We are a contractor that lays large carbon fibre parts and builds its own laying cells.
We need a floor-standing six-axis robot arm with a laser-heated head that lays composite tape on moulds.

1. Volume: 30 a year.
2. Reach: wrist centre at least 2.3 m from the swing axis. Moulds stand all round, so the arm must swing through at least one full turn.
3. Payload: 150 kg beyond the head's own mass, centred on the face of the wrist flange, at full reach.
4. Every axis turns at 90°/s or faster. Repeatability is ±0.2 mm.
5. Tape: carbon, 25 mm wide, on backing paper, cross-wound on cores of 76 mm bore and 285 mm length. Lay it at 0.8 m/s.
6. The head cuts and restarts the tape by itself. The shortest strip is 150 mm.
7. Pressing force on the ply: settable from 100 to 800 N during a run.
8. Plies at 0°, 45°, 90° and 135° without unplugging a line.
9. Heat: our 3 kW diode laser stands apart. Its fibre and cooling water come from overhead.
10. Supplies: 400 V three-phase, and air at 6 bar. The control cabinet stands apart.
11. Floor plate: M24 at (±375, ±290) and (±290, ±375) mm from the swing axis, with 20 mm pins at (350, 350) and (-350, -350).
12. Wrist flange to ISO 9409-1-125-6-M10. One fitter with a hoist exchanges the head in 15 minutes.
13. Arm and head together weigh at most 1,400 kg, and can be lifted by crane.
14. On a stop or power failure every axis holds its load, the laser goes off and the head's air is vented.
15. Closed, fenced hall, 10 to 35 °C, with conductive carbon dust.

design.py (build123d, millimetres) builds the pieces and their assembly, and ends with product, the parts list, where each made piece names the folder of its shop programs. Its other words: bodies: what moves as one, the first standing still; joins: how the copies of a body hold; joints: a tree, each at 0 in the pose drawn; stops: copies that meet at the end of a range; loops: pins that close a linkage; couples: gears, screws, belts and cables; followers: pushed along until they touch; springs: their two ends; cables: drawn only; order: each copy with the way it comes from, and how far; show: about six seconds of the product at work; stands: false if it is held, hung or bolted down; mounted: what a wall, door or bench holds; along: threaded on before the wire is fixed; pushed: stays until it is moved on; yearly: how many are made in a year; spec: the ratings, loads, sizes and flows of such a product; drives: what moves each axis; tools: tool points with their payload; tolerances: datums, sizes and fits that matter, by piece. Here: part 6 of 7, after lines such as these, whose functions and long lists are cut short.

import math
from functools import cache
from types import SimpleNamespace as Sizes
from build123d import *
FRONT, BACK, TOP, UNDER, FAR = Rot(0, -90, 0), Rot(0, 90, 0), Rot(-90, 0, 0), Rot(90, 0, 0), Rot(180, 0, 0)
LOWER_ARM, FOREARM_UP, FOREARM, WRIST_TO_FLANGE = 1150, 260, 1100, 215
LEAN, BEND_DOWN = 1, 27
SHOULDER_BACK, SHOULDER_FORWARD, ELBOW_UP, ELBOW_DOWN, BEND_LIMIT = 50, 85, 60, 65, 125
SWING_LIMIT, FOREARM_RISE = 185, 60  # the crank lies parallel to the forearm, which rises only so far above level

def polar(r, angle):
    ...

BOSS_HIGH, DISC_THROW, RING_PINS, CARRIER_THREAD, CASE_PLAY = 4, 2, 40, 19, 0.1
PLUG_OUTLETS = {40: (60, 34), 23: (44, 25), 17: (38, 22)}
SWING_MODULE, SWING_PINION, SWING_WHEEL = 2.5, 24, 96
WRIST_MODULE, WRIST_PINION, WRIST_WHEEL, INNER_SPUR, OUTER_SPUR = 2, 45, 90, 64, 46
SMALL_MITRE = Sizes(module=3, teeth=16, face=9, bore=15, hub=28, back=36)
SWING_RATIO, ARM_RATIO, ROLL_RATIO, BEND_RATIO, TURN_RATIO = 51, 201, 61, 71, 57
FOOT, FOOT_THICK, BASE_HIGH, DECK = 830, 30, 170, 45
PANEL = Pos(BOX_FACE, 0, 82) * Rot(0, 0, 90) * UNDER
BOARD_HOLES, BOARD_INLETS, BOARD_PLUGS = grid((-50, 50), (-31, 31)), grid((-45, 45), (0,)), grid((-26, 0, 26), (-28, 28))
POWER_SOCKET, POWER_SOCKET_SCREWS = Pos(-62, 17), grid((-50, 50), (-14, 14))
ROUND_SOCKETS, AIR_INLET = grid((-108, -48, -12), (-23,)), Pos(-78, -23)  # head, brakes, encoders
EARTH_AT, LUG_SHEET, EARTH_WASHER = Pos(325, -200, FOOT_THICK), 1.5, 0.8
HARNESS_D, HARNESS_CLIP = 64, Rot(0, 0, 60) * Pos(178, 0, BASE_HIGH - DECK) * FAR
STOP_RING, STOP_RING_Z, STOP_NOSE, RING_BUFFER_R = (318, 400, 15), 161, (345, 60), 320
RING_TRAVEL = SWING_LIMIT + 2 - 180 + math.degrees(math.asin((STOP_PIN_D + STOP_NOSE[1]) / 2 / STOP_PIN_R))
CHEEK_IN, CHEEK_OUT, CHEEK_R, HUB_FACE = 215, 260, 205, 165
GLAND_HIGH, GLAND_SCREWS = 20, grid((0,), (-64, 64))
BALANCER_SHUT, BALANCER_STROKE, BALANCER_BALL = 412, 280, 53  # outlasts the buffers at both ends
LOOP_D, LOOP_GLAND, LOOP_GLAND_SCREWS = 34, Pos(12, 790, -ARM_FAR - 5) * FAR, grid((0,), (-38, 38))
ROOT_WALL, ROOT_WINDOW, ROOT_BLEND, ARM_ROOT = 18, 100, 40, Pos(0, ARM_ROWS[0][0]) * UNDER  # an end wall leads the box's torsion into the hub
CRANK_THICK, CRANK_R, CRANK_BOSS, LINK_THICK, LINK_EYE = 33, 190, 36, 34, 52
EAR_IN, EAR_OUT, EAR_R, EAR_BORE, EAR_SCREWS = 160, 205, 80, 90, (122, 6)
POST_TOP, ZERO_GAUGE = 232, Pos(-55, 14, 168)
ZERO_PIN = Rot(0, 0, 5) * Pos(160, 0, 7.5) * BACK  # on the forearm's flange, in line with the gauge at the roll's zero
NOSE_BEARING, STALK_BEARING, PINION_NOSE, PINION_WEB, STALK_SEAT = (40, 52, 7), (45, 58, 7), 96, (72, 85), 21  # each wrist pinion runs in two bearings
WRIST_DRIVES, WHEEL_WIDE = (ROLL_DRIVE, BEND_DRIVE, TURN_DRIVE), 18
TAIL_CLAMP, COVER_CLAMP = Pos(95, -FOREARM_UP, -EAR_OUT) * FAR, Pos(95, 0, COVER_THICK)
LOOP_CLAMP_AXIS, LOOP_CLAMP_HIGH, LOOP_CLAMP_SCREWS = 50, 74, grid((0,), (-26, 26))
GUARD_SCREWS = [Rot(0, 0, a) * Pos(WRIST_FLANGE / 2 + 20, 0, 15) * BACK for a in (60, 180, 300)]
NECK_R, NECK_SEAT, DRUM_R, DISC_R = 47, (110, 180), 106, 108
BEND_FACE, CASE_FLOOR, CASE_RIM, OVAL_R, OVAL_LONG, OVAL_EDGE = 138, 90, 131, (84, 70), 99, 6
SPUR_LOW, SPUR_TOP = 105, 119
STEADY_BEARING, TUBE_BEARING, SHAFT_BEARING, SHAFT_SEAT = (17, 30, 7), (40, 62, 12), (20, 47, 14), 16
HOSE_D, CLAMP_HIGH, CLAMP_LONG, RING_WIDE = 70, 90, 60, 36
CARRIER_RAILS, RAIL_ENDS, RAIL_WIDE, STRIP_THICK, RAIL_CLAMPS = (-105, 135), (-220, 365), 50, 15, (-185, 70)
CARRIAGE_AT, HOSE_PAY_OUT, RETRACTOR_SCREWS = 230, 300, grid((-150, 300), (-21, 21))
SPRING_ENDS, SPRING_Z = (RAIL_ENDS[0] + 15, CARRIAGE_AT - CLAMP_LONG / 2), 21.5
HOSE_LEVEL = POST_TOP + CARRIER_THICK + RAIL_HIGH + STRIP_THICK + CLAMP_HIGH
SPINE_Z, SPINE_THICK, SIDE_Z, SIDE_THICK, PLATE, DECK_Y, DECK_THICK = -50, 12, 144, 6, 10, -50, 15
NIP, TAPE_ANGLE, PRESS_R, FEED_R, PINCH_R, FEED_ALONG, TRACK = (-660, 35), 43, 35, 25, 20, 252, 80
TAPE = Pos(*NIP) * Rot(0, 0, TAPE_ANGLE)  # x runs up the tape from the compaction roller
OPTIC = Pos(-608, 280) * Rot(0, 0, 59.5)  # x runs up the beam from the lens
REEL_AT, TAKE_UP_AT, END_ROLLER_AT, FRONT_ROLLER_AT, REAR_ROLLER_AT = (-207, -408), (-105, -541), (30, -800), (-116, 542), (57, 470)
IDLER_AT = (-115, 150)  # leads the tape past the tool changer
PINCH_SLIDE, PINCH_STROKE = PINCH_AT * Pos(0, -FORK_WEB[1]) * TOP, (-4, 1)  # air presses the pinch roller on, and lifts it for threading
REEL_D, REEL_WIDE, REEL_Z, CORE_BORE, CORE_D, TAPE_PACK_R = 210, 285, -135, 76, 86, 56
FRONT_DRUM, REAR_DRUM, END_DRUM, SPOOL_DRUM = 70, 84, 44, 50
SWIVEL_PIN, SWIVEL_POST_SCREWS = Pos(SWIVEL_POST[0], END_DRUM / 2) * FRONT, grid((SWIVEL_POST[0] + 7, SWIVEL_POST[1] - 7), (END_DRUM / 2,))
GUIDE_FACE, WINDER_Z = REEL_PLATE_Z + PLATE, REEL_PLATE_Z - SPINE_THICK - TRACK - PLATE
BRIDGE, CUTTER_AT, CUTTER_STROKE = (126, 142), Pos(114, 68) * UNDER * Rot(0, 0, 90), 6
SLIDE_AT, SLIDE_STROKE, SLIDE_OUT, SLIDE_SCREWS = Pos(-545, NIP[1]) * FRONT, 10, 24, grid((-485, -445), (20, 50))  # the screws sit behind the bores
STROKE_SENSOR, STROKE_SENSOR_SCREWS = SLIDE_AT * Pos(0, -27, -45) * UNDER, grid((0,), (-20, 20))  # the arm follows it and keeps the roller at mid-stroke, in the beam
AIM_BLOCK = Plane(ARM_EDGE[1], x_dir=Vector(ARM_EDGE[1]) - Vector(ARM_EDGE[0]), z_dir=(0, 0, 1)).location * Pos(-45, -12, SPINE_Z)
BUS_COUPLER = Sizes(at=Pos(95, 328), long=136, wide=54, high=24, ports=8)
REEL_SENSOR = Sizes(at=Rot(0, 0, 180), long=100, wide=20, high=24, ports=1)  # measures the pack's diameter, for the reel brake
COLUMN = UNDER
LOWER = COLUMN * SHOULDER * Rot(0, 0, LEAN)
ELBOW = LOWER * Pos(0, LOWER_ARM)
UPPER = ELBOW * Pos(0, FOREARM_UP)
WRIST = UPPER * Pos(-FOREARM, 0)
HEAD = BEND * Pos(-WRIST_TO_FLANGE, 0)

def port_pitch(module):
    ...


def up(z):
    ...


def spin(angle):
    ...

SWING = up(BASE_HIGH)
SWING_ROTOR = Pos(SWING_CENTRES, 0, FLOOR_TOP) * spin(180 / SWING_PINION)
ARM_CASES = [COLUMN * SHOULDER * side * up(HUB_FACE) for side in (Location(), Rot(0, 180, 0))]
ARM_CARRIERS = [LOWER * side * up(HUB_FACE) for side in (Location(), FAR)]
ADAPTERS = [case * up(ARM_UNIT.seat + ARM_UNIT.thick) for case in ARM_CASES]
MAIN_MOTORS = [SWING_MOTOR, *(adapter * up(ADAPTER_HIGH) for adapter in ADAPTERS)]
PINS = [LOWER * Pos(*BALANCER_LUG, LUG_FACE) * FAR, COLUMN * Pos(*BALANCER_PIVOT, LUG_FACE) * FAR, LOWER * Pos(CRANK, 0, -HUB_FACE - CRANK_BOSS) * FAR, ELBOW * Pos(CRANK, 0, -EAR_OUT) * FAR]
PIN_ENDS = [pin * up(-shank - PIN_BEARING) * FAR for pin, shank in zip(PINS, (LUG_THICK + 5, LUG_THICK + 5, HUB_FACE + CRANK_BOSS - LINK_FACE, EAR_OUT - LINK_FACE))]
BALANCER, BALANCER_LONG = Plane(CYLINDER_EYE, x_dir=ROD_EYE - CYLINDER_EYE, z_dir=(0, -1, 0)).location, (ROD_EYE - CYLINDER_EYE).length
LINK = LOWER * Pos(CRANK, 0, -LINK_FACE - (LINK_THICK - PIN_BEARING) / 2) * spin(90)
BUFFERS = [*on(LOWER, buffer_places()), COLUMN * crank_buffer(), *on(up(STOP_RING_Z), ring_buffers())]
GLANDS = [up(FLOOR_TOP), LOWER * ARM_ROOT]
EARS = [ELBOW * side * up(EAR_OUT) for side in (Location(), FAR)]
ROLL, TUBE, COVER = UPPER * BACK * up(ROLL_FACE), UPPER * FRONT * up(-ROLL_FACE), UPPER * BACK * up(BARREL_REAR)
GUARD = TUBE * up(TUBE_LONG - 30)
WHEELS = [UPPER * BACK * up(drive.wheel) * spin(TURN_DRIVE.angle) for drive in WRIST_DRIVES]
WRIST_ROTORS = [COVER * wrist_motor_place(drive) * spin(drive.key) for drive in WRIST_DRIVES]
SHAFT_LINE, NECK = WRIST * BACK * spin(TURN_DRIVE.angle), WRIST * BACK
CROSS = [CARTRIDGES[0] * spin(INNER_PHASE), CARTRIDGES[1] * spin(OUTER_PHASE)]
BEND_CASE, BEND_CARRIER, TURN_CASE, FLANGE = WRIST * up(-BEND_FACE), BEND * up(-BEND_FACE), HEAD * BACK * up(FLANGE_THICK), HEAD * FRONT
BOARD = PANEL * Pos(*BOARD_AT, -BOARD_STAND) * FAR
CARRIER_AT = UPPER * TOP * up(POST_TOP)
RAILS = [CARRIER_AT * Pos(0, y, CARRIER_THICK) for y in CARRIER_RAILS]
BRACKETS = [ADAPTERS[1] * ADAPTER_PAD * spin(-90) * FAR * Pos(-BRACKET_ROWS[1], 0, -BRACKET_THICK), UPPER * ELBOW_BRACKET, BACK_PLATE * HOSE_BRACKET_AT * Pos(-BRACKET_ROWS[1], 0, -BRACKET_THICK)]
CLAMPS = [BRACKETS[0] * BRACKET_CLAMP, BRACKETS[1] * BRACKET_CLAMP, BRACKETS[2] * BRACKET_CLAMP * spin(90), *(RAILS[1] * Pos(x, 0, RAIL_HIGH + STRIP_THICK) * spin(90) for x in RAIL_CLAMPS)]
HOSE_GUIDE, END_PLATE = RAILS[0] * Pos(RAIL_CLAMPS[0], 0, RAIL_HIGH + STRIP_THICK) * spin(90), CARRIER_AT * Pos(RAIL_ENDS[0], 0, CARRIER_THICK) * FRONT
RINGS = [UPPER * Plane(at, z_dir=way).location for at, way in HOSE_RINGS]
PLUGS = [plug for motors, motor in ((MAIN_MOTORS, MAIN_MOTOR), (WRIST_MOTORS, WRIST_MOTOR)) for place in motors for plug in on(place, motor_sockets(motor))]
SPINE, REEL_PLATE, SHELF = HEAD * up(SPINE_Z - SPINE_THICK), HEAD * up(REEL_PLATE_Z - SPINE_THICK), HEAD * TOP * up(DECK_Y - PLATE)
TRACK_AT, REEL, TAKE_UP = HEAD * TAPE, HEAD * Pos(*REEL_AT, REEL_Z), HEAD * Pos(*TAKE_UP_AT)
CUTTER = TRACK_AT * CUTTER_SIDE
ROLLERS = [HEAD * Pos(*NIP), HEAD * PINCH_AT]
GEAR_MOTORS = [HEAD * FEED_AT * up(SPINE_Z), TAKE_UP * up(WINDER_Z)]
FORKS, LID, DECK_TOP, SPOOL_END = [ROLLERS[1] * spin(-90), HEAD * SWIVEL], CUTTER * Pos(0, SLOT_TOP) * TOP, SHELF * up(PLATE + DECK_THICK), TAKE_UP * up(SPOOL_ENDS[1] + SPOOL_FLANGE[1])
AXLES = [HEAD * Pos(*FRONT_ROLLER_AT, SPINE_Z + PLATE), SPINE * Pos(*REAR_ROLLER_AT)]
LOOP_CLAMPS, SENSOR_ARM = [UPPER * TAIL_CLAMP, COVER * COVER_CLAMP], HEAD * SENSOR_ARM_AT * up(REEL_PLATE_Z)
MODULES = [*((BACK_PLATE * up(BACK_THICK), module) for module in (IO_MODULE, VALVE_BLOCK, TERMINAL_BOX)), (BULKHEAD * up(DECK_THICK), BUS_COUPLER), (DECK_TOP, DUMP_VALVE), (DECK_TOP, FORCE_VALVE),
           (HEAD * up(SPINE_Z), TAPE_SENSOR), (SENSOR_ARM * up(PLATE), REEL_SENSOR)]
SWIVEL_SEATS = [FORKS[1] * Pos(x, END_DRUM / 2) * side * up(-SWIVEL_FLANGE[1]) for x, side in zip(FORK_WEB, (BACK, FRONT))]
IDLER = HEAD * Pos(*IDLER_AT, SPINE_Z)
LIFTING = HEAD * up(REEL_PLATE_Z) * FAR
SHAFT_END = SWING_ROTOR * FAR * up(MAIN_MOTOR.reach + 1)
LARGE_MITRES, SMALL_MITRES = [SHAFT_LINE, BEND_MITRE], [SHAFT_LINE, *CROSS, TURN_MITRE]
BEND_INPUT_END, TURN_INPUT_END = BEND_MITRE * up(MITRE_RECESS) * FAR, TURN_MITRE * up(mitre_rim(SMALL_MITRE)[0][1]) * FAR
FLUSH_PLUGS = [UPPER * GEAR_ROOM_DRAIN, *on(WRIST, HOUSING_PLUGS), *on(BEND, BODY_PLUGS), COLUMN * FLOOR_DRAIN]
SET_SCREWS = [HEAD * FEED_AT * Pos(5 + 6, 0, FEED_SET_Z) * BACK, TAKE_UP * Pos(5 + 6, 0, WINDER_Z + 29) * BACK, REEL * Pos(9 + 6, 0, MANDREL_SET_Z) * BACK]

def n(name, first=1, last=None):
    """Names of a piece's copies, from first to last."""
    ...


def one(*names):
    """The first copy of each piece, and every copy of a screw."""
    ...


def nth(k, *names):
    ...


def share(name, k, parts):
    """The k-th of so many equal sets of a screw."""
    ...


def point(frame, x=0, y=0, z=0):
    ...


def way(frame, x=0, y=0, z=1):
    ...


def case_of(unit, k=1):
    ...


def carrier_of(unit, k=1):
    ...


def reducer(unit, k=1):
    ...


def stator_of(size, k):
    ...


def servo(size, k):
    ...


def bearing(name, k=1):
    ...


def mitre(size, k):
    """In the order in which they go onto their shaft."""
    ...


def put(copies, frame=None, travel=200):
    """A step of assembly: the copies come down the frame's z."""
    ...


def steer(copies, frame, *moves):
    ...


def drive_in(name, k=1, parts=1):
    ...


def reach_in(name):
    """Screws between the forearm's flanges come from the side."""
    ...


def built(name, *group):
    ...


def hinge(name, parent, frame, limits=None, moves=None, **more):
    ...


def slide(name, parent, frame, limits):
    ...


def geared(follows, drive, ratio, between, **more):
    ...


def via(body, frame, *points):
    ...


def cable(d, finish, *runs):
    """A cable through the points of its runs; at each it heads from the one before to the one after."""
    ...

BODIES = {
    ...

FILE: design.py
    "balancer": one("Balancer cylinder"),
    "balancer rod": one("Balancer rod"),
    "crank": [*one("Crank", "Crank pin", "Link bearing inner ring", "Far bearing inner ring"), *carrier_of("Arm", 2), *share("Hub screw", 2, 2), *nth(3, "Pin plate", "Pin screw, thread lock")],
    "link": ["Link-1", *n("Link bearing outer ring", 1, 2)],
    "elbow housing": [*one("Elbow housing", "Long pin", "Elbow pin screw, thread lock", "Zero gauge", "Gear cover", "Gear cover screw", "Wrist motor screw", "Roll case screw", "Carrier plate", "Carrier screw, thread lock", "Rail screw", "Carrier hose"),
                      *nth(4, "Pin plate", "Pin screw, thread lock"), "Oil plug-2", *nth(2, "Link bearing inner ring", "Hose bracket", "Hose clamp"), *case_of("Roll"),
                      *(copy for k in (1, 2) for copy in nth(k, "Elbow pin", "Elbow shim", "Elbow cap", "Elbow cap screw", "Elbow bearing inner ring", "Cover dowel")), *one("Carrier rail", "Slide strip"),
                      *stator_of("Wrist", 1), *stator_of("Wrist", 2), *stator_of("Wrist", 3), *n("Pinion seal", 1, 3), *n("Nose bearing outer ring", 1, 3), *n("Stalk bearing outer ring", 1, 3), "Flush plug-1",
                      *n("Wrist power plug", 1, 3), *n("Encoder plug", 4, 6), *one("Retractor housing", "Retractor cover", "Retractor guide", "Retractor spring", "Retractor screw", "Carrier end plate", "End plate screw"),
                      *n("Hose clamp", 4, 5), *n("Hose ring", 1, len(RINGS)), *n("Bracket screw", 3, 4), *n("Clamp screw", 3, 4),
                      *n("Loop clamp", 1, 2), *one("Loop clamp screw"), *n("Nose wave washer", 1, 3)],
    **{f"{axis.lower()} rotor": [f"{axis} pinion-1", *nth(k, "Wrist motor rotor", "Nose bearing inner ring", "Stalk bearing inner ring", "Pinion cap")] for k, axis in enumerate(("Roll", "Bend", "Turn"), 1)},
    "retractor": one("Retractor carriage"),
    "roll input": one("Roll reducer input", "Roll wheel", "Roll wheel screw", "Tube bearing outer ring", "Tube retaining ring", "Roll wheel seal"),
    "bend shaft": one("Bend tube", "Bend wheel", "Bend wheel key", "Tube bearing inner ring", "Shaft bearing outer ring", "Steady bearing outer ring", "Shaft retaining ring", "Turn shaft seal"),
    "bend stub": [*one("Bend stub", "Large mitre gear", "Large mitre key", "Large mitre shim", "Stub bearing outer ring", "Bend feather key", "Turn stub seal"), *n("Neck bearing inner ring", 1, 2)],
    "turn shaft": one("Turn shaft", "Turn wheel", "Turn wheel key", "Turn wheel washer", "Turn wheel screw, thread lock", "Shaft bearing inner ring"),
    "turn stub": one("Turn stub", "Small mitre gear", "Small key", "Small mitre shim", "Stub bearing inner ring", "Steady bearing inner ring", "Turn feather key"),
    "forearm": [*one("Forearm", "Forearm screw", "Roll reducer carrier", "Guard ring", "Wrist housing", "Wrist screw", "Bearing cap", "Bearing cap screw", "Bearing cartridge", "Bend case screw", "Support bearing inner ring"),
                *one("Zero pin", "Sealing cap", "Neck seal", "Wear sleeve"), *n("Flush plug", 2, 3),
                *case_of("Bend"), *n("Guard set screw", 1, 3), *n("Neck bearing outer ring", 1, 2), *n("Cross bearing outer ring", 1, 2), *share("Cartridge screw", 1, 2)],
    "bend input": [*one("Bend reducer input", "Bend input washer", "Bend input screw, thread lock"), *mitre("Large", 2)],
    "inner spur": one("Inner spur"),
    "inner cross shaft": [*nth(1, "Cross shaft", "Spur washer", "Spur screw, thread lock"), *mitre("Small", 2), "Spur key-1", *n("Cross bearing inner ring", 1, 2)],
    "wrist": [*one("Wrist body", "Wrist arm", "Wrist arm screw", "Bend reducer carrier", "Oval cover", "Oval cover screw", "Turn case screw", "Support bearing outer ring"), *case_of("Turn"),
              *one("Arm pad screw", "Bend seal"), *n("Arm pad dowel", 1, 2), *n("Flush plug", 4, 7), "Bearing cartridge-2", *n("Cross bearing outer ring", 3, 4), *share("Cartridge screw", 2, 2)],
    "outer cross shaft": ["Outer spur-1", *nth(2, "Cross shaft", "Spur washer", "Spur screw, thread lock"), *mitre("Small", 3), "Spur key-2", *n("Cross bearing inner ring", 3, 4)],
    "turn input": [*one("Turn reducer input", "Turn input washer", "Turn input screw, thread lock"), *mitre("Small", 4)],
    "head": [*one("Tool flange", "Turn reducer carrier", "Flange screw", "Tool dowel", "Changer master", "Changer plate", "Changer screw", "Back plate", "Back plate screw", "Spine plate", "Spine screw", "Side plate",
                  "Side plate screw", "Edge brace", "Brace screw", "Deck plate", "Deck screw", "Bulkhead", "Rear tie screw", "Front tie screw", "Drive module", "Valve block", "Terminal box", "Bus coupler", "Module screw",
                  "Shelf", "Shelf screw", "Guard rail", "Guard rail screw", "Air regulator", "Regulator screw", "Pressure switch", "Switch screw", "Outrigger beam", "Beam screw", "Beam block", "Reel plate",
                  "Reel plate screw", "Reel brake", "Brake screw", "Gear motor screw", "Guide arm", "Guide post screw", "Guide arm screw", "Front roller arm", "Rear roller arm", "Near arm screw", "Far arm screw",
                  "Long axle", "Stub axle screw", "Optic arm", "Laser optic", "Optic screw", "Fibre guard", "Pyrometer", "Pyrometer screw", "Thermal camera", "Far feed plate", "Near feed plate", "Far post screw",
                  "Near post screw", "Upper chute", "Lower chute", "Far chute screw", "Near chute screw", "Cutter bridge", "Bridge screw", "Cutter cylinder", "Cutter screw", "Compaction cylinder", "Slide screw"),
             *n("Tie bar", 1, 7), *n("Gear motor", 1, 2), *one("Short axle", "Tension sensor", "Idler screw", "Spool bush", "Anvil"), *n("Blade screw", 3, 4), *nth(3, "Hose bracket", "Hose clamp"), *n("Bracket screw", 5, 6), *n("Clamp screw", 5, 6),
             *one("Feed bearing outer ring", "Feed bearing housing", "Feed housing screw", "Pinch cylinder", "Pinch cylinder screw", "Chute lid", "Tape shoe", "Lid screw", "Dump valve"),
             *one("Winder plate", "Swivel post", "Swivel post screw", "Swivel screw"), *one("Force valve", "Valve fuse", "Stroke sensor", "Stroke sensor screw", "Aim dowel", "Aim block", "Aim block screw"),
             *one("Tape sensor", "Reel sensor", "Sensor arm", "Sensor arm screw", "Lifting plate", "Lifting eye"),
             *(copy for k in (1, 2) for copy in nth(k, "Spine dowel", "Axle end washer", "Axle end screw", "Swivel bearing inner ring", "Swivel shim", "Blade plunger", "Aim screw"))],
    "reel": [*one("Reel mandrel", "Reel brake shaft", "Chuck ring", "Chuck disc", "Chuck screw", "Reel core", "Tape pack"), *n("Reel flange", 1, 2), "Hub set screw-3"],
    "take-up": ["Take-up spool-1", *nth(2, "Gear motor shaft", "Hub set screw"), *n("Spool flange", 1, 2), *nth(3, "Axle end washer", "Axle end screw")],
    "feed": one("Feed roller", "Gear motor shaft", "Hub set screw", "Feed bearing inner ring"),
    "pinch": [*one("Pinch slide", "Pinch fork", "Pinch fork screw", "Fork axle"), *share("Small fork screw", 1, 2)],
    "swivel": ["Swivel fork-1", "Fork axle-2", *n("Swivel bearing outer ring", 1, 2), *share("Small fork screw", 2, 2)],
    "pinch roller": ["Pinch tyre-1", "Pinch core-1", *n("Roller bush", 3, 4)],
    "front roller": one("Front roller"),
    "rear roller": one("Rear roller"),
    "end roller": one("End roller"),
    "idler": one("Idler roller"),
    "cutter": [*one("Cutter slide", "Blade"), *n("Blade screw", 1, 2)],
    "compactor": one("Compaction slide", "Roller fork", "Fork screw", "Roller axle", "Fork axle screw", "Air knife", "Air knife screw"),
    "compaction roller": [*one("Compaction tyre", "Roller core"), *n("Roller bush", 1, 2)],
}

# Each bearing with the seats that its inner and outer ring are pressed on; a ring with none slides in, and is clamped or floats
SEATS = [*(("Link bearing", k, None, "Link-1") for k in (1, 2)), ("Far bearing", 1, None, "Lower arm-1"), ("Tube bearing", 1, "Bend tube-1", None), ("Steady bearing", 1, "Turn stub-1", None),
         *(row for k, axis in enumerate(("Roll", "Bend", "Turn"), 1) for row in (("Nose bearing", k, f"{axis} pinion-1", None), ("Stalk bearing", k, None, "Gear cover-1"))),
         ("Stub bearing", 1, "Turn stub-1", "Large mitre gear-1"), ("Support bearing", 1, "Wrist housing-1", "Wrist body-1"), ("Feed bearing", 1, "Feed roller-1", "Feed bearing housing-1"),
         *(("Elbow bearing", k, None, "Lower arm-1") for k in (1, 2)), *(("Neck bearing", k, "Bend stub-1", None) for k in (1, 2)),
         *(("Swivel bearing", k, None, "Swivel fork-1") for k in (1, 2)), *(("Cross bearing", k, f"Cross shaft-{(k + 1) // 2}", None) for k in (1, 2, 3, 4))]
PRESSED = [*(pair for name, k, shaft, housing in SEATS for pair in zip(bearing(name, k), (shaft, housing)) if pair[1]),
           ("Cable tube-1", "Base-1"), ("Tube seal-1", "Column-1"), ("Dust seal-1", "Arm reducer case-1"), ("Short pin-1", "Lower arm-1"), ("Short pin-2", "Column-1"), ("Stop pin-1", "Column-1"),
           ("Crank pin-1", "Crank-1"), ("Long pin-1", "Elbow housing-1"),
           *(nth(k, "Input seal", "Motor adapter") for k in (1, 2)), *((seal, "Lower arm-1") for seal in n("Elbow seal", 1, 2)),
           *((seal, "Gear cover-1") for seal in n("Pinion seal", 1, 3)), *((dowel, "Elbow housing-1") for dowel in n("Cover dowel", 1, 2)), ("Tool dowel-1", "Tool flange-1"), ("Aim dowel-1", "Spine plate-1"), *((dowel, "Back plate-1") for dowel in n("Spine dowel", 1, 2)),
           ("Bend seal-1", "Wrist body-1"), ("Wear sleeve-1", "Wrist housing-1"), ("Neck seal-1", "Bearing cap-1"), ("Turn stub seal-1", "Bend stub-1"), ("Roll wheel seal-1", "Roll wheel-1"), ("Turn shaft seal-1", "Bend tube-1"),
           *zip(n("Pinion cap", 1, 3), one("Roll pinion", "Bend pinion", "Turn pinion")), ("Zero pin-1", "Forearm-1"), ("Sealing cap-1", "Wrist housing-1"), *((dowel, "Wrist body-1") for dowel in n("Arm pad dowel", 1, 2)),
           ("Bend wheel-1", "Bend tube-1"), ("Large mitre gear-1", "Bend stub-1"),
           *zip(n("Small mitre gear", 1, 3), ("Turn stub-1", "Cross shaft-1", "Cross shaft-2")),
           *((f"Roller bush-{k}", "Roller core-1" if k < 3 else "Pinch core-1") for k in (1, 2, 3, 4)),
           ("Reel core-1", "Chuck ring-1")]  # the chuck's grip lets go with its thumb screw
# Flat joints and through threads of the gear rooms also take liquid sealant, and bearing rings in milled seats retaining compound
JOINS = [*([*pair, "press"] for pair in PRESSED),
         ["Compaction tyre-1", "Roller core-1", "glue"], ["Pinch tyre-1", "Pinch core-1", "glue"], ["Spool flange-1", "Take-up spool-1", "glue"], *([flange, "Reel core-1", "glue"] for flange in n("Reel flange", 1, 2)), ["Tape pack-1", "Reel core-1", "linked"],
         ["Fibre guard-1", "Laser optic-1", "clamp"], *(["Carrier hose-1", f"Hose clamp-{k}", "clamp"] for k in (2, 4, 5))]

JOINTS = [
    hinge("swing", "base", SWING, [-SWING_LIMIT, SWING_LIMIT], "column"),
    hinge("shoulder", "column", ARM_CARRIERS[0], [-SHOULDER_BACK - LEAN, SHOULDER_FORWARD - LEAN], "lower arm"),
    hinge("elbow", "lower arm", ELBOW, [-ELBOW_UP, ELBOW_DOWN], "elbow housing"),  # ranges are the bare arm's; the controller also keeps to FOREARM_RISE, and the head off the links
    hinge("forearm roll", "elbow housing", ROLL, [-350, 350], "forearm"),  # with the head's hose on, it keeps roll and flange turn to 150 in all, which the retractor's stroke covers
    hinge("bend", "forearm", WRIST, [-BEND_LIMIT - BEND_DOWN, BEND_LIMIT - BEND_DOWN], "wrist"),
    hinge("flange turn", "wrist", TURN_CASE, [-350, 350], "head"),
    hinge("crank", "column", LOWER * up(-HUB_FACE)),
    hinge("stop ring", "base", up(STOP_RING_Z + 4), [-RING_TRAVEL, RING_TRAVEL]),
    hinge("link", "crank", LINK * up(LINK_THICK / 2)),
    hinge("balancer", "column", BALANCER),
    slide("balancer rod", "balancer", BALANCER * BACK, [BALANCER_SHUT - BALANCER_LONG, BALANCER_SHUT + BALANCER_STROKE - BALANCER_LONG]),
    {**slide("retractor", "elbow housing", RAILS[0] * Pos(CARRIAGE_AT, 0, SPRING_Z) * FRONT, [0, HOSE_PAY_OUT]), "holds_by": "load"},
    hinge("swing input", "column", SWING),
    hinge("swing rotor", "column", SWING_ROTOR),
    hinge("shoulder rotor", "column", MAIN_MOTORS[1]),
    hinge("elbow rotor", "column", MAIN_MOTORS[2] * FAR),
    *(hinge(f"{axis} rotor", "elbow housing", rotor) for axis, rotor in zip(("roll", "bend", "turn"), WRIST_ROTORS)),
    hinge("roll input", "elbow housing", ROLL),
    hinge("bend shaft", "elbow housing", WHEELS[0] * up(TUBE_BEARING[2] / 2)),
    hinge("turn shaft", "elbow housing", WHEELS[1] * up(23)),
    hinge("bend stub", "forearm", NECK * up(NECK_SEAT[0])),
    hinge("turn stub", "forearm", NECK * up(SMALL_MITRE.back)),
    hinge("bend input", "forearm", BEND_CASE),
    hinge("inner cross shaft", "forearm", WRIST * up(CASE_FLOOR)),
    hinge("inner spur", "wrist", WRIST * up(SPUR_LOW)),
    hinge("outer cross shaft", "wrist", CROSS[1] * up(CASE_FLOOR)),
    hinge("turn input", "wrist", TURN_CASE),
    hinge("reel", "head", REEL),
    hinge("take-up", "head", GEAR_MOTORS[1]),
    hinge("feed", "head", GEAR_MOTORS[0]),
    slide("pinch", "head", HEAD * PINCH_SLIDE, list(PINCH_STROKE)),
    hinge("pinch roller", "pinch", ROLLERS[1]),
    hinge("swivel", "head", FORKS[1] * SWIVEL_PIN * up(6), holds_by="load"),
    hinge("end roller", "swivel", FORKS[1]),
    *(hinge(f"{name} roller", "head", axle) for name, axle in zip(("front", "rear"), AXLES)),
    hinge("idler", "head", IDLER),
    slide("cutter", "head", CUTTER * CUTTER_AT, [0, CUTTER_STROKE]),
    slide("compactor", "head", HEAD * SLIDE_AT, [-SLIDE_STROKE, SLIDE_STROKE]),
    hinge("compaction roller", "compactor", ROLLERS[0]),
]

COUPLES = [
    geared("swing input", "swing", -SWING_RATIO, one("Swing reducer input", "Swing reducer carrier"), unit=True),
    geared("swing rotor", "swing input", -SWING_WHEEL / SWING_PINION, one("Swing pinion", "Swing wheel")),
    geared("shoulder rotor", "shoulder", ARM_RATIO, nth(1, "Arm reducer input", "Arm reducer carrier"), unit=True),
    geared("elbow rotor", "crank", ARM_RATIO, nth(2, "Arm reducer input", "Arm reducer carrier"), unit=True),
    geared("roll input", "forearm roll", ROLL_RATIO, one("Roll reducer input", "Roll reducer carrier"), unit=True),
    geared("roll rotor", "roll input", -WRIST_WHEEL / WRIST_PINION, one("Roll pinion", "Roll wheel")),
    geared("bend input", "bend", BEND_RATIO, one("Bend reducer input", "Bend reducer carrier"), unit=True),
    geared("bend stub", "bend input", 1, n("Large mitre gear", 1, 2)),
    geared("bend rotor", "bend shaft", -WRIST_WHEEL / WRIST_PINION, one("Bend pinion", "Bend wheel")),
    geared("turn input", "flange turn", TURN_RATIO, one("Turn reducer input", "Turn reducer carrier"), unit=True),
    geared("outer cross shaft", "turn input", 1, n("Small mitre gear", 3, 4)),
    geared("inner spur", "outer cross shaft", -OUTER_SPUR / INNER_SPUR, one("Inner spur", "Outer spur")),
    geared("turn stub", "inner cross shaft", -1, n("Small mitre gear", 1, 2)),
    geared("turn rotor", "turn shaft", -WRIST_WHEEL / WRIST_PINION, one("Turn pinion", "Turn wheel")),
    geared("pinch roller", "feed", -FEED_R / PINCH_R, one("Pinch tyre", "Feed roller"), friction=True),
]


def pin_end(k):
    return [put(n("Pin plate", k), PIN_ENDS[k - 1], 20), drive_in("Pin screw, thread lock", k, 4)]


def shoulder_drive(k):
    """Adapter and motor of the shoulder (1) or the elbow (2)."""
    adapter = ADAPTERS[k - 1]
    return [put(n("Motor adapter", k), adapter), drive_in("Adapter screw", k, 2), put(n("Input seal", k), adapter), put(n("Grease plug", 2 * k - 1, 2 * k), adapter),
            put(servo("Main", k + 1), adapter), drive_in("Arm motor screw", k, 2)]


def pinion_in(k, axis):
    """Passes the wheels outside their teeth, and drops into mesh just short of its bearing's seat."""
    return [built(f"pinion {k}", put(one(f"{axis} pinion")), put(n("Pinion cap", k), TUBE), put(bearing("Nose bearing", k), TUBE)), put(n("Nose wave washer", k), COVER),
            steer([f"@pinion {k}"], COVER, (0, 0, NOSE_BEARING[2] + 1), (*polar(5, WRIST_DRIVES[k - 1].angle), 0), (0, 0, 200))]


def plugs_in(first, last):
    return [put(n("Flush plug", k), FLUSH_PLUGS[k - 1], 30) for k in range(first, last + 1)]


def buffers_in(first, last):
    return [put(n("Stop buffer", k), BUFFERS[k - 1], 30) for k in range(first, last + 1)]


def mitre_on(size, k):
    line, (shim, key, gear) = (SMALL_MITRES if size == "Small" else LARGE_MITRES)[k - 1], mitre(size, k)
    return [put([shim], line * FAR), put([key], line * BACK), put([gear], line * FAR)]


def cartridge(k):
    cross = CROSS[k - 1]
    return built(f"cartridge {k}", put(n("Bearing cartridge", k)), put(bearing("Cross bearing", 2 * k - 1), cross * FAR), put(n("Cross shaft", k), cross), put(bearing("Cross bearing", 2 * k), cross),
                 put(n("Spur key", k), cross * BACK), *mitre_on("Small", k + 1))

def tyred_roller(k, tyre, core, axle):
    return built(tyre.lower(), put(one(core)), put(n("Roller bush", 2 * k - 1), HEAD), put(n("Roller bush", 2 * k), HEAD * FAR), put(one(tyre), HEAD), put(one(axle), HEAD))


def axle_end(k):
    return [put(n("Axle end washer", k), HEAD, 20), drive_in("Axle end screw", k, 3)]


def hose_holder(k):
    return built(f"holder {k}", put(n("Hose bracket", k)), put(n("Hose clamp", k), CLAMPS[k - 1]), drive_in("Clamp screw", k, 3))


ORDER = [
    put(one("Base")), put(one("Harness clip"), HARNESS_CLIP, 50), drive_in("Clip screw"), built("stop ring", put(one("Stop ring")), *buffers_in(6, 7)), put(["@stop ring"], SWING), put(n("Ring keeper screw", 1, 3), SWING, 50),
    put(one("Cable tube"), SWING), put(reducer("Swing"), SWING, 300), drive_in("Swing carrier screw"), put(one("Swing wheel"), SWING), drive_in("Swing wheel screw"),
    built("column", put(one("Column")), put(one("Stop pin"), FAR), *buffers_in(5, 5), *plugs_in(8, 8)),
    put(["@column"], SWING), drive_in("Column screw"), put(one("Tube seal", "Oil plug"), SWING, 600), put(one("Harness gland"), SWING, 600), drive_in("Gland screw", 1, 2),
    put(reducer("Arm", 1), ARM_CASES[0]), drive_in("Arm case screw", 1, 2), steer(one("Dust seal"), LOWER, (0, 0, -80), (0, 500, 0)),
    built("link", put(one("Link")), put(bearing("Link bearing", 1), LINK), put(bearing("Link bearing", 2), LINK)),
    built("crank", put(one("Crank")), put(one("Crank pin"), PINS[2]), put(["@link"], LINK), *pin_end(3)),
    built("lower arm", put(one("Lower arm")), put(n("Short pin", 1), PINS[0], 400), put([*one("Balancer cylinder", "Balancer rod"), *n("Balancer ball", 1, 2)], LOWER), *pin_end(1),
          *buffers_in(1, 4), put(n("Harness gland", 2), GLANDS[1]), drive_in("Gland screw", 2, 2), put(one("Loop gland"), LOWER * LOOP_GLAND), drive_in("Loop gland screw"),
          *(step for k in (1, 2) for step in (put(bearing("Elbow bearing", k), EARS[k - 1]), put(n("Elbow seal", k), EARS[k - 1]))), put(bearing("Far bearing"), LOWER * FAR), put(["@crank"], LOWER * FAR)),
    steer(["@lower arm"], LOWER, (0, 0, -BOSS_HIGH - 0.5), (-60, 500, 0), (-900, 0, 0)), drive_in("Hub screw", 1, 2),  # arm and crank hang from their lifting eyes until their screws are in
    put(reducer("Arm", 2), ARM_CASES[1]), drive_in("Arm case screw", 2, 2), drive_in("Hub screw", 2, 2),
    put(n("Short pin", 2), PINS[1], 400), *pin_end(2), *shoulder_drive(1), *shoulder_drive(2),
    built("swing motor", put(servo("Main", 1)), put(one("Swing pinion"), SHAFT_END), put(one("Swing pinion washer"), SHAFT_END), drive_in("Swing pinion screw, thread lock")),
    put(["@swing motor"], SWING, 400), drive_in("Swing motor screw"),
    put(one("Elbow housing"), UPPER * spin(-30) * TOP, 300),
    *(step for k in (1, 2) for step in (built(f"elbow pin {k}", put(n("Elbow pin", k)), put(n("Elbow shim", k), EARS[k - 1] * FAR)), put([f"@elbow pin {k}"], EARS[k - 1]),
                                        drive_in("Elbow pin screw, thread lock", k, 2), put(n("Elbow cap", k), EARS[k - 1]), put(n("Elbow cap screw", k), EARS[k - 1]))),
    put(one("Long pin"), PINS[3]), *pin_end(4), put(one("Zero gauge"), UPPER),
    put(reducer("Roll"), TUBE, 300), drive_in("Roll case screw"), put(one("Forearm"), TUBE), *reach_in("Forearm screw"), put(one("Zero pin"), TUBE * ZERO_PIN, 40),
    put(one("Guard ring"), TUBE), *(put(n("Guard set screw", k), GUARD * place, 40) for k, place in enumerate(GUARD_SCREWS, 1)),
    built("roll wheel", put(one("Roll wheel")), put(one("Roll wheel seal"), COVER)),
    built("long shafts", put(one("Bend tube")), put(["@roll wheel"], COVER), put(bearing("Tube bearing"), COVER), put(one("Tube retaining ring"), COVER),  # the tube stands on the press's table
          put(one("Bend wheel key"), SHAFT_LINE * BACK), put(one("Bend wheel"), COVER), put(one("Turn shaft"), COVER, 1100), put(one("Turn shaft seal"), COVER), put(bearing("Shaft bearing"), COVER), put(one("Shaft retaining ring"), COVER)),
    put(["@long shafts"], COVER, 1100), put(one("Roll wheel screw"), COVER),
    steer(one("Turn wheel key"), SHAFT_LINE, (10, 0, 0), (0, 0, 200)), put(one("Turn wheel"), COVER), put(one("Turn wheel washer"), COVER), drive_in("Turn wheel screw, thread lock"), put(n("Cover dowel", 1, 2), COVER),
    built("bearing cap", put(one("Bearing cap")), put(one("Neck seal"), NECK)), built("wrist body", put(one("Wrist body")), put(one("Bend seal"), WRIST), *plugs_in(4, 7)),
    cartridge(1), cartridge(2),
    built("bend reducer", put(reducer("Bend")), *mitre_on("Large", 2), put(one("Bend input washer"), BEND_INPUT_END, 40), drive_in("Bend input screw, thread lock")),
    built("turn reducer", put(reducer("Turn")), *mitre_on("Small", 4), put(one("Turn input washer"), TURN_INPUT_END, 40), drive_in("Turn input screw, thread lock")),
    built("turn stub", put(one("Turn stub")), put(bearing("Stub bearing"), TUBE), *mitre_on("Small", 1)),
    built("bend stub", put(one("Bend stub")), put(bearing("Neck bearing", 1), TUBE), put(bearing("Neck bearing", 2), NECK), *mitre_on("Large", 1)[:2]),
    built("wrist", put(one("Wrist housing")), *plugs_in(2, 3), put(["@bend stub"], NECK, 300), put(["@bearing cap"], NECK), drive_in("Bearing cap screw"),
          steer(one("Large mitre gear"), WRIST, (-35, 0, 0), (0, 0, -200)), put(["@turn stub"], TUBE, 420), put(one("Sealing cap"), TUBE), put(one("Turn stub seal"), NECK), put(bearing("Steady bearing"), NECK),
          put(one("Bend feather key", "Turn feather key"), SHAFT_LINE * BACK),
          put(["@bend reducer"], WRIST * FAR), drive_in("Bend case screw"), put(one("Wear sleeve"), WRIST), put(["@cartridge 1"], WRIST), drive_in("Cartridge screw", 1, 2),
          put(["@wrist body"], WRIST, 300), put(bearing("Support bearing"), WRIST), put(n("Arm pad dowel", 1, 2), WRIST * FAR), put(one("Wrist arm"), WRIST * FAR), drive_in("Wrist arm screw"), drive_in("Arm pad screw"),
          put(["@cartridge 2"], WRIST), drive_in("Cartridge screw", 2, 2),
          put(one("Inner spur"), WRIST), put(one("Outer spur"), WRIST), put(n("Spur washer", 1, 2), WRIST), drive_in("Spur screw, thread lock"), put(one("Oval cover"), WRIST), drive_in("Oval cover screw"),
          put(["@turn reducer"], FLANGE), drive_in("Turn case screw"), put(one("Tool flange"), FLANGE), drive_in("Flange screw")),
    put(["@wrist"], TUBE), *reach_in("Wrist screw"),  # with both feather keys and both keyways turned up
    *plugs_in(1, 1), *pinion_in(1, "Roll"), *pinion_in(2, "Bend"), *pinion_in(3, "Turn"),
    built("gear cover", put(one("Gear cover")), put(n("Oil plug", 2), COVER), *(put(bearing("Stalk bearing", k), COVER) for k in (1, 2, 3)), put(n("Pinion seal", 1, 3), COVER)),
    put(["@gear cover"], COVER, 300), drive_in("Gear cover screw"), *(step for k in (1, 2, 3) for step in (put(servo("Wrist", k), COVER, 400), drive_in("Wrist motor screw", k, 3))),
    *(step for k, clamp in enumerate(LOOP_CLAMPS, 1) for step in (put(n("Loop clamp", k), clamp), drive_in("Loop clamp screw", k, 2))),
    *(put(n(name, k), plug, 30) for name, plugs in (("Main power plug", PLUGS[0:6:2]), ("Wrist power plug", PLUGS[6::2]), ("Encoder plug", PLUGS[1::2])) for k, plug in enumerate(plugs, 1)),
    built("panel", put(one("Connector panel")), put(["Power socket-1", "Air inlet-1", *n("Signal socket", 1, 3)], PANEL), drive_in("Socket screw"), put(n("Standoff", 1, 4), BOARD), put(one("Encoder board"), BOARD), drive_in("Board screw")),
    put(["@panel"], PANEL), drive_in("Panel screw"), put(one("Earth lug"), EARTH_AT, 30), put(one("Earth lock washer"), EARTH_AT, 30), drive_in("Earth screw"),
    built("carrier", put(one("Carrier plate")), put(one("Carrier rail"), CARRIER_AT), put(one("Slide strip"), CARRIER_AT), put(n("Hose clamp", 4, 5), CARRIER_AT), drive_in("Rail screw"),
          put(one("Retractor housing", "Retractor cover", "Retractor guide", "Retractor carriage", "Retractor spring"), CARRIER_AT), drive_in("Retractor screw"), put(one("Carrier end plate"), END_PLATE), drive_in("End plate screw")),
    put(["@carrier"], CARRIER_AT), drive_in("Carrier screw, thread lock"),
    hose_holder(1), put(["@holder 1"], ADAPTERS[1], 450), drive_in("Bracket screw", 1, 3), hose_holder(2), put(["@holder 2"], BRACKETS[1]), drive_in("Bracket screw", 2, 3),
    {"put": one("Carrier hose"), "in_place": "threaded"}, *(put(n("Hose ring", k), guard, 40) for k, guard in enumerate(RINGS, 1)),  # the split rings close round the hose
    put(one("Tool dowel"), FLANGE), put(one("Changer master"), FLANGE), drive_in("Changer screw"),
    tyred_roller(1, "Compaction tyre", "Roller core", "Roller axle"), tyred_roller(2, "Pinch tyre", "Pinch core", "Fork axle"), hose_holder(3),
    built("knife", put(one("Cutter cylinder", "Cutter slide")), put(one("Blade"), CUTTER * FRONT), drive_in("Blade screw", 1, 2)),
    built("shoe", put(one("Tape shoe")), put(n("Blade plunger", 1, 2), LID * BACK, 20)),
    built("cutter", put(one("Lower chute")), put(one("Anvil"), CUTTER * FRONT), drive_in("Blade screw", 2, 2), put(one("Chute lid"), LID), put(["@shoe"], LID * FRONT), drive_in("Lid screw"),
          put(one("Cutter bridge"), CUTTER * TOP), drive_in("Bridge screw"),
          put(["@knife"], CUTTER * TOP), drive_in("Cutter screw")),
    built("feed bearing", put(one("Feed bearing housing")), put(bearing("Feed bearing"), HEAD)),
    built("pinch", put(one("Pinch cylinder", "Pinch slide")), put(one("Pinch fork"), HEAD * PINCH_SLIDE), drive_in("Pinch fork screw"), put(["@pinch tyre"], HEAD * PINCH_SLIDE),
          drive_in("Small fork screw", 1, 4), drive_in("Small fork screw", 2, 4), put(one("Near feed plate"), HEAD), drive_in("Pinch cylinder screw"),
          put(["@feed bearing"], HEAD), drive_in("Feed housing screw"), put(one("Feed roller"), HEAD * FAR)),  # the roller is pressed in with an anvil on the inner ring
    built("feed unit", put(one("Far feed plate")), put(nth(1, "Gear motor", "Gear motor shaft"), HEAD * FAR), drive_in("Gear motor screw", 1, 2),
          put(one("Upper chute"), HEAD), put(["@cutter"], HEAD), drive_in("Far chute screw"), put(n("Tie bar", 3, 5), HEAD),
          put(["@pinch"], HEAD), drive_in("Near chute screw"), drive_in("Near post screw"), put(n("Hub set screw", 1), SET_SCREWS[0])),
    built("compactor", put(one("Compaction cylinder", "Compaction slide")), put(one("Roller fork"), FLANGE), drive_in("Fork screw"),
          put(one("Air knife"), FLANGE), drive_in("Air knife screw", 1, 2), drive_in("Air knife screw", 2, 2), put(["@compaction tyre"], FLANGE), drive_in("Fork axle screw", 1, 2), drive_in("Fork axle screw", 2, 2),
          put(one("Stroke sensor"), HEAD * STROKE_SENSOR), drive_in("Stroke sensor screw")),
    built("heater", put(one("Optic arm")), put(one("Laser optic", "Thermal camera"), HEAD), drive_in("Optic screw"), put(one("Pyrometer"), HEAD), drive_in("Pyrometer screw"), put(one("Fibre guard"), HEAD * OPTIC * BACK)),
    built("reel", put(one("Reel core")), put(n("Reel flange", 1), HEAD * FAR), put(n("Reel flange", 2), HEAD), {"put": one("Tape pack"), "in_place": "wound"}),
    built("end roller", put(one("End roller")), put(n("Fork axle", 2), HEAD)),
    built("swivel", put(one("Swivel fork")), *(put(bearing("Swivel bearing", k), place * FAR, 20) for k, place in enumerate(SWIVEL_SEATS, 1)),
          put(n("Swivel shim", 1), SWIVEL_SEATS[1]), put(one("Swivel screw"), SWIVEL_SEATS[1]), put(n("Swivel shim", 2), SWIVEL_SEATS[0])),
    built("guide arm", put(one("Guide arm")), put(one("Swivel post"), HEAD), drive_in("Swivel post screw"), *(put([group], FORKS[1] * SWIVEL_PIN) for group in ("@swivel", "@end roller")),
          drive_in("Small fork screw", 3, 4), drive_in("Small fork screw", 4, 4)),
    built("spool", put(one("Take-up spool")), put(n("Spool flange", 1), HEAD * FAR), put(n("Spool flange", 2), HEAD), *axle_end(3)),
    built("winder", put(one("Winder plate")), put(nth(2, "Gear motor", "Gear motor shaft"), HEAD * FAR), drive_in("Gear motor screw", 2, 2), put(n("Tie bar", 6, 7), HEAD), drive_in("Guide post screw")),
    built("unwinder", put(one("Reel plate")), put(one("Outrigger beam"), HEAD), put(one("Beam block"), HEAD), drive_in("Reel plate screw"),
          put(one("Sensor arm"), HEAD), drive_in("Sensor arm screw"), put(one("Reel sensor"), HEAD), drive_in("Module screw", 8, len(MODULES)),
          put(one("Reel brake", "Reel brake shaft"), HEAD * FAR), drive_in("Brake screw"), put(one("Reel mandrel"), HEAD), put(n("Hub set screw", 3), SET_SCREWS[2]),
          put(["@guide arm"], HEAD, 300), put(["@winder"], HEAD * FAR), drive_in("Guide arm screw"),
          put(one("Spool bush"), HEAD), put(["@spool"], HEAD, 300), put(n("Hub set screw", 2), SET_SCREWS[1]),
          put(one("Chuck ring"), HEAD), put(one("Chuck disc"), HEAD), put(one("Chuck screw"), HEAD), put(["@reel"], HEAD, 350)),
    built("shelf", put(one("Shelf")), put(one("Guard rail", "Air regulator"), SHELF * FAR), drive_in("Guard rail screw"), drive_in("Regulator screw"), put(one("Pressure switch"), SHELF), drive_in("Switch screw")),
    built("side", put(one("Side plate")), put(one("Edge brace"), HEAD * FAR), drive_in("Brace screw")),
    built("aim block", put(one("Aim block")), put(n("Aim screw", 1, 2), HEAD * AIM_BLOCK * UNDER, 30)),
    built("spine", put(one("Spine plate")), put(one("Idler roller"), HEAD), put(one("Tension sensor"), HEAD), drive_in("Idler screw"),
          put(one("Aim dowel"), HEAD), put(["@aim block"], HEAD), drive_in("Aim block screw"), put(one("Tape sensor"), HEAD), drive_in("Module screw", 7, len(MODULES))),
    built("deck", put(one("Deck plate")), put(one("Dump valve", "Force valve"), DECK_TOP), *(drive_in("Module screw", k, len(MODULES)) for k in (5, 6))),
    built("head", put(one("Back plate")), put(one("Changer plate"), TURN_CASE), drive_in("Back plate screw"), put(one("Drive module", "Valve block", "Terminal box"), FLANGE), *(drive_in("Module screw", k, len(MODULES)) for k in (1, 2, 3)),
          put(one("Valve fuse"), HEAD * FAR, 30), put(n("Tie bar", 1, 2), FLANGE), drive_in("Rear tie screw"), put(one("Bulkhead"), FLANGE), drive_in("Front tie screw"), put(one("Bus coupler"), FLANGE), drive_in("Module screw", 4, len(MODULES)),
          put(n("Spine dowel", 1, 2), HEAD * FAR), put(["@spine"], HEAD * FAR), drive_in("Spine screw"), put(["@deck"], HEAD * UNDER), drive_in("Deck screw"),
          put(["@compactor"], HEAD, 300), drive_in("Slide screw"), put(["@feed unit"], HEAD, 300), drive_in("Far post screw"),
          put(["@heater"], HEAD, 300), put(one("Front roller arm"), HEAD, 300), drive_in("Near arm screw"), put(one("Rear roller arm"), HEAD * FAR), drive_in("Far arm screw"),
          put(["@unwinder"], HEAD * UNDER), put(one("Lifting plate"), LIFTING), drive_in("Beam screw"), put(one("Lifting eye"), LIFTING, 40), put(one("Short axle", "Long axle"), HEAD, 300), drive_in("Stub axle screw"), put(one("Front roller", "Rear roller"), HEAD, 300), *axle_end(1), *axle_end(2),
          put(["@side"], HEAD), drive_in("Side plate screw"), put(["@shelf"], HEAD, 300), drive_in("Shelf screw"), put(["@holder 3"], TURN_CASE), drive_in("Bracket screw", 3, 3)),
    put(["@head"], FLANGE, 400),
]


def swing_loop(x, y):
    """The line at x, y of the harness: clipped behind the panel, it lies free for 0.9 m round the base and up the tube, and takes the swing's twist."""
    clip = HARNESS_CLIP.position
    stations = [(215, 50, 84, 140), (clip.X, clip.Y, clip.Z - HARNESS_D / 2 - 3.5, 150), (-20, 178, 72, 180), (-125, 148, 52, 210), (-185, 72, 45, 270), (-85, 0, 42, 360)]
    return [*((("base", (Pos(a, b, z) * spin(heading) * Pos(0, y, -x)).position) for a, b, z, heading in stations)),
            *via("base", Location(), (x, y, BASE_HIGH - DECK), (x, y, BASE_HIGH - DECK + 10)), *via("column", GLANDS[0], (x, y, 0), (x, y, GLAND_HIGH))]


def elbow_loop(u, v):
    """The line at u, v of the wrist motors' cables: up the arm, out through the gland, and in a free length of 500 round the elbow axis to the tail's clamp."""
    def run(body, *stations):
        return [(body, (ELBOW * Pos(x, y, z) * spin(heading) * Rot(0, dip, 0) * Pos(0, u, v)).position) for x, y, z, heading, dip in stations]

    x, y, z = LOOP_GLAND.position - Vector(0, LOWER_ARM)
    clamp, level = TAIL_CLAMP.position.X, -EAR_OUT - LOOP_CLAMP_AXIS
    return [*run("lower arm", (0, y - 500, 0, 90, 0), (x, y - 80, z + 110, 90, 0), (x, y - 23, z + 87, 90, 45), (x, y, z + 30, 90, 90), (x, y, z - GLAND_HIGH, 90, 90),
                 (x + 4, y + 25, z - 80, 90, 45), (x + 8, y + 110, level, 90, 0)),
            *run("elbow housing", *((clamp + along, 0, level, 0, 0) for along in (-15, 0, 15)), (175, 35, level + 8, 50, 12), (228, 105, level + 55, 58, 45))]


# From the tail to each wrist motor's power plug and encoder plug; all but the roll motor's pass the gear cover's clamp first
WRIST_BRANCHES = [[(234, -170, -130), (234, -212, -65), (255, -225, 0)], [(246, -170, -132), (246, -205, -85), (268, -222, -38)],
                  [(295, -5, -10), (335, -45, 48), (345, -85, 90), (356, -90, 135)], [(305, -5, -20), (350, -45, 48), (368, -83, 88)],
                  [(300, 8, -15), (345, 40, 45), (362, 72, 72), (378, 125, 88)], [(310, 8, -25), (370, 45, 45), (388, 90, 80)]]


def motor_cable(k):
    """Plug k's cable: even ones carry power from the panel's socket, odd ones encoder and brake from the board."""
    motor, signal = divmod(k, 2)
    x, y = polar(25, (30, 60, 270, 300, 330, 0, 210, 240, 150, 180, 90, 120)[k])
    start = via("base", BOARD * BOARD_PLUGS[motor], (0, 0, 8), (0, 0, 40)) if signal else via("base", PANEL * POWER_SOCKET * Pos(14 * motor - 35, 0), (0, 0, -19), (0, 0, -60))
    trunk = [*start, *swing_loop(x, y)]
    beside, lane = 14 * signal, 13 * k - 110
    if motor == 0:
        branch = via("column", Location(), (20 - beside, 80, 430), (110, 135 + beside, 430), (215, 125 + beside, 420), (265, 50 + 2 * beside, 440))
    elif motor < 3:
        side = 2 * motor - 3
        branch = via("column", Location(), (10 + beside, 75 * side, 440), (15 + beside, 170 * side, 445), (beside - 5, 285 * side, 445), (-225 + 2 * beside, 385 * side, 505))
    else:
        u, v = polar(12 if signal else 7.2, 60 * k)
        clamped = via("elbow housing", LOOP_CLAMPS[1] * Pos(0, u, LOOP_CLAMP_AXIS + v), (80, -60, -7), (15, 0), (0, 0), (-15, 0))
        branch = [*via("column", COLUMN, (-75, 430, lane), (-210, 455, lane)),
                  *via("lower arm", GLANDS[1], *((*polar(20, 60 * k), z) for z in (GLAND_HIGH + 5, -ROOT_WALL))),
                  *elbow_loop(u, v), *(clamped if motor > 3 else ()), *via("elbow housing", UPPER, *WRIST_BRANCHES[k - 6])]
    out, high = PLUG_OUTLETS[17 if signal else 40 if motor < 3 else 23]
    end = via("column" if motor < 3 else "elbow housing", PLUGS[k] * Pos(0, -out, high), (0, -20, 0), (0, 0, 0))
    return cable(8 if signal else 12, "black rubber", trunk, branch, end)


def head_line(d, finish, *points):
    return cable(d, finish, via("head", HEAD, *points))


def bus_port(k, out=8):
    """Leaves the bus coupler's port k square."""
    y = BUS_COUPLER.at.position.Y + (k - (BUS_COUPLER.ports - 1) / 2) * port_pitch(BUS_COUPLER)
    return (-187, y, 130), (-187, y, 130 + out)


def taut(finish, *rollers, thick=0.4):
    """A band straight from roller to roller, each a centre and a radius; a negative radius is wrapped clockwise. It is drawn as a cord"""
    angles = [math.degrees(math.atan2(b[1] - a[1], b[0] - a[0]) - math.asin((rb - ra) / math.dist(a, b))) for (a, ra), (b, rb) in zip(rollers, rollers[1:])]
    through = []
    for (centre, r), onto, off in zip(rollers, angles[:1] + angles, angles + angles[-1:]):
        wrap = (off - onto + 180) % 360 - 180
        for angle in (onto, onto + wrap / 2, off) if wrap else (onto,):
            through.append(["head", point(HEAD * Pos(*centre), *polar(r + math.copysign(thick / 2, r), angle - 90)), way(HEAD, *polar(1, angle), 0)])
    return {"d": thick, "finish": finish, "through": through}


def hose_end(body, k, side):
    """Leaves clamp k square to one of its faces."""
    return via(body, CLAMPS[k], (0, side * CLAMP_LONG / 2, CLAMP_HIGH), (0, side * (CLAMP_LONG / 2 + 15), CLAMP_HIGH))


BAND = {"reel": (REEL_AT, TAPE_PACK_R), "take-up": (TAKE_UP_AT, SPOOL_DRUM / 2), "end roller": (END_ROLLER_AT, END_DRUM / 2), "idler": (IDLER_AT, -END_DRUM / 2),
        "rear roller": (REAR_ROLLER_AT, REAR_DRUM / 2), "front roller": (FRONT_ROLLER_AT, FRONT_DRUM / 2), "compaction roller": (NIP, PRESS_R)}
PINCH_ENDS = [(point(TAPE, FEED_ALONG + x, PRESS_R)[:2], 0) for x in (10, -10)]
BLUE_HOSE, BLACK, AIR_TUBE = "#1b1c55 rubber", "black rubber", "white plastic"
# The lower hose is 1690 long, for the arm leant right back; upright, its slack bows out to the far side
HOSE_BOW = [(-257, 356, -305), (-324, 453, -373), (-302, 561, -453), (-226, 619, -551), (-142, 652, -656), (-53, 727, -727), (22, 839, -717), (42, 946, -635), (-6, 1003, -520), (-77, 1026, -404), (-130, 1097, -301)]
HOSE_LOOP, HOSE_LOOP_R = CARRIER_AT * Pos(CARRIAGE_AT + CLAMP_LONG / 2, sum(CARRIER_RAILS) / 2, HOSE_LEVEL - POST_TOP), (CARRIER_RAILS[1] - CARRIER_RAILS[0]) / 2
CABLES = [
    *(motor_cable(k) for k in range(len(PLUGS))),
    *(cable(8, BLACK, via("base", PANEL * socket, (0, 0, -8), (0, 0, -30), (26, 12, -60)), via("base", BOARD * inlet, (-26, 0, 48), (0, 0, 20), (0, 0, 8))) for socket, inlet in zip(ROUND_SOCKETS[1:], BOARD_INLETS)),
    # Earth, from the power socket's frame to the base
    cable(6, "green plastic", via("base", PANEL * POWER_SOCKET, (-45, 0, 22), (-55, 0, 22)), via("base", EARTH_AT, (70, 25, 30), (32, 0, 4), (24, 0, 4))),
    # Drive supply, air tube, and logic supply with fieldbus, to the head; they run on inside the conduit along the lower arm and the forearm
    cable(10, BLACK, via("base", PANEL * POWER_SOCKET, (0, -8, -19), (0, -12, -55)), swing_loop(0, 13.5),
          via("column", Location(), (0, 13.5, 392), (15, 92, 472), (42, 208, 560), (-62, 258, 800), (-240, 291, 965)), via("column", CLAMPS[0], (-14, 45, CLAMP_HIGH), (-14, 30, CLAMP_HIGH))),
    cable(8, AIR_TUBE, via("base", PANEL * AIR_INLET, (0, 0, -8), (0, 0, -50)), swing_loop(0, -13.5),
          via("column", Location(), (0, -13.5, 400), (15, 70, 490), (32, 190, 578), (-70, 236, 790), (-240, 263, 960)), via("column", CLAMPS[0], (14, 45, CLAMP_HIGH), (14, 30, CLAMP_HIGH))),
    cable(16, BLACK, via("base", PANEL * ROUND_SOCKETS[0], (0, 0, -8), (0, 0, -50)), swing_loop(0, 0),
          via("column", Location(), (0, 0, 395), (15, 80, 480), (32, 202, 570), (-70, 250, 790), (-240, 277, 960)), hose_end("column", 0, 1)[::-1]),
    cable(HOSE_D, BLUE_HOSE, hose_end("column", 0, -1), via("lower arm", LOWER, *HOSE_BOW), hose_end("elbow housing", 1, 1)[::-1]),
    cable(HOSE_D, BLUE_HOSE, hose_end("elbow housing", 4, -1), via("retractor", HOSE_LOOP, *(polar(HOSE_LOOP_R, a) for a in (0, -45, -85, -90)), (-CLAMP_LONG, -HOSE_LOOP_R)),
          via("elbow housing", HOSE_GUIDE, *((0, y, CLAMP_HIGH) for y in (-30, 25, 35))), *(via("elbow housing", guard, (0, 0, -RING_WIDE / 2), (0, 0, RING_WIDE / 2)) for guard in RINGS), hose_end("head", 2, 1)[::-1]),
    # Supply, fieldbus and air on the head
    head_line(14, BLACK, (-139, -228, 100), (-149, -228, 98), (-205, -180, 65), (-158, -134, 31), (-43, -146, 42), (7, -30, 112), (28, 91, 115), (29, 224, 115), (5, 354, 112), (-59, 382, 109), (-105, 326, 110), (-105, 308, 110)),
    head_line(12, BLACK, (-139, -248, 98), (-162, -248, 94), (-221, -200, 53), (-151, -152, 20), (-35, -150, 36), (24, -40, 104), (14, 93, 104), (14, 226, 100), (-21, 368, 97), (-83, 439, 95), (-150, 459, 94), (-187, 402, 95), (-187, 396, 95)),
    head_line(8, BLACK, (-139, -244, 125), (-170, -244, 125), (-260, -205, 150), (-292, -148, 168), (-262, -115, 168), (-245, -115, 168)),
    head_line(8, BLACK, (-112, -115, 168), (-95, -115, 168), (-62, -80, 168), (-90, -28, 155), (-100, -22, 90), (-130, -22, 25), (-180, -15, 4), (-202, -15, 4)),
    # Dump valve to valve block, and the terminal box's 1 A fuse to dump valve
    head_line(8, BLACK, (-202, -15, 36), (-170, -13, 38), (-128, -8, 66), (-108, 12, 102), (-108, 35, 105)),
    head_line(5, BLACK, (-119, 275, 54), (-119, 275, 48), (-128, 262, 33), (-150, 215, 42), (-160, 30, 45), (-178, -10, 22), (-202, -15, 20)),
    # Reel sensor and tension sensor to drive module, which sets the reel brake by them
    cable(5, BLACK, via("head", SENSOR_ARM * up(PLATE + REEL_SENSOR.high / 2), (-18, 0), (-23, 0), (-38, 25), (-15, 70)),
          via("head", HEAD, (-330, -235, -150), (-384, -90, -98), (-305, 60, -85), (-170, 290, -90), (-135, 362, -72), (-130, 362, -35), (-122, 270, 5), (-113, 208, 45), (-113, 203, 80))),
    head_line(5, BLACK, (*IDLER_AT, 28), (*IDLER_AT, 38), (-113, 185, 66), (-113, 185, 80)),
    # Terminal box to drive module
    head_line(8, BLACK, (-105, 290, 82), (-105, 290, 74), (-105, 255, 36), (-111, 222, 72), (-111, 222, 80)),
    # Drive module to feed motor, take-up motor and reel brake
    head_line(10, BLACK, (-111, 224, 148), (-111, 224, 160), (-67, 235, 203), (-14, 251, 161), (-31, 243, -52), (-99, 246, -130), (-380, 251, -204), (-474, 251, -220), (-517, 251, -176), (-517, 251, -165)),
    head_line(10, BLACK, (-111, 203, 148), (-111, 203, 153), (-57, 195, 199), (-10, 189, 154), (-17, 168, -54), (-70, 64, -130), (-140, -250, -230), (-140, -440, -380), (-120, -515, -412), (*TAKE_UP_AT, WINDER_Z - 131), (*TAKE_UP_AT, WINDER_Z - 115)),
    head_line(10, BLACK, (-111, 182, 148), (-111, 182, 156), (-71, 177, 201), (-4, 168, 152), (-28, 141, -50), (-110, 110, -100), (-300, 50, -100), (-375, -90, -110), (-325, -235, -170), (-394, -407, -180), (-345, -514, -180), (-275, -476, -176), (-249, -450, -175)),
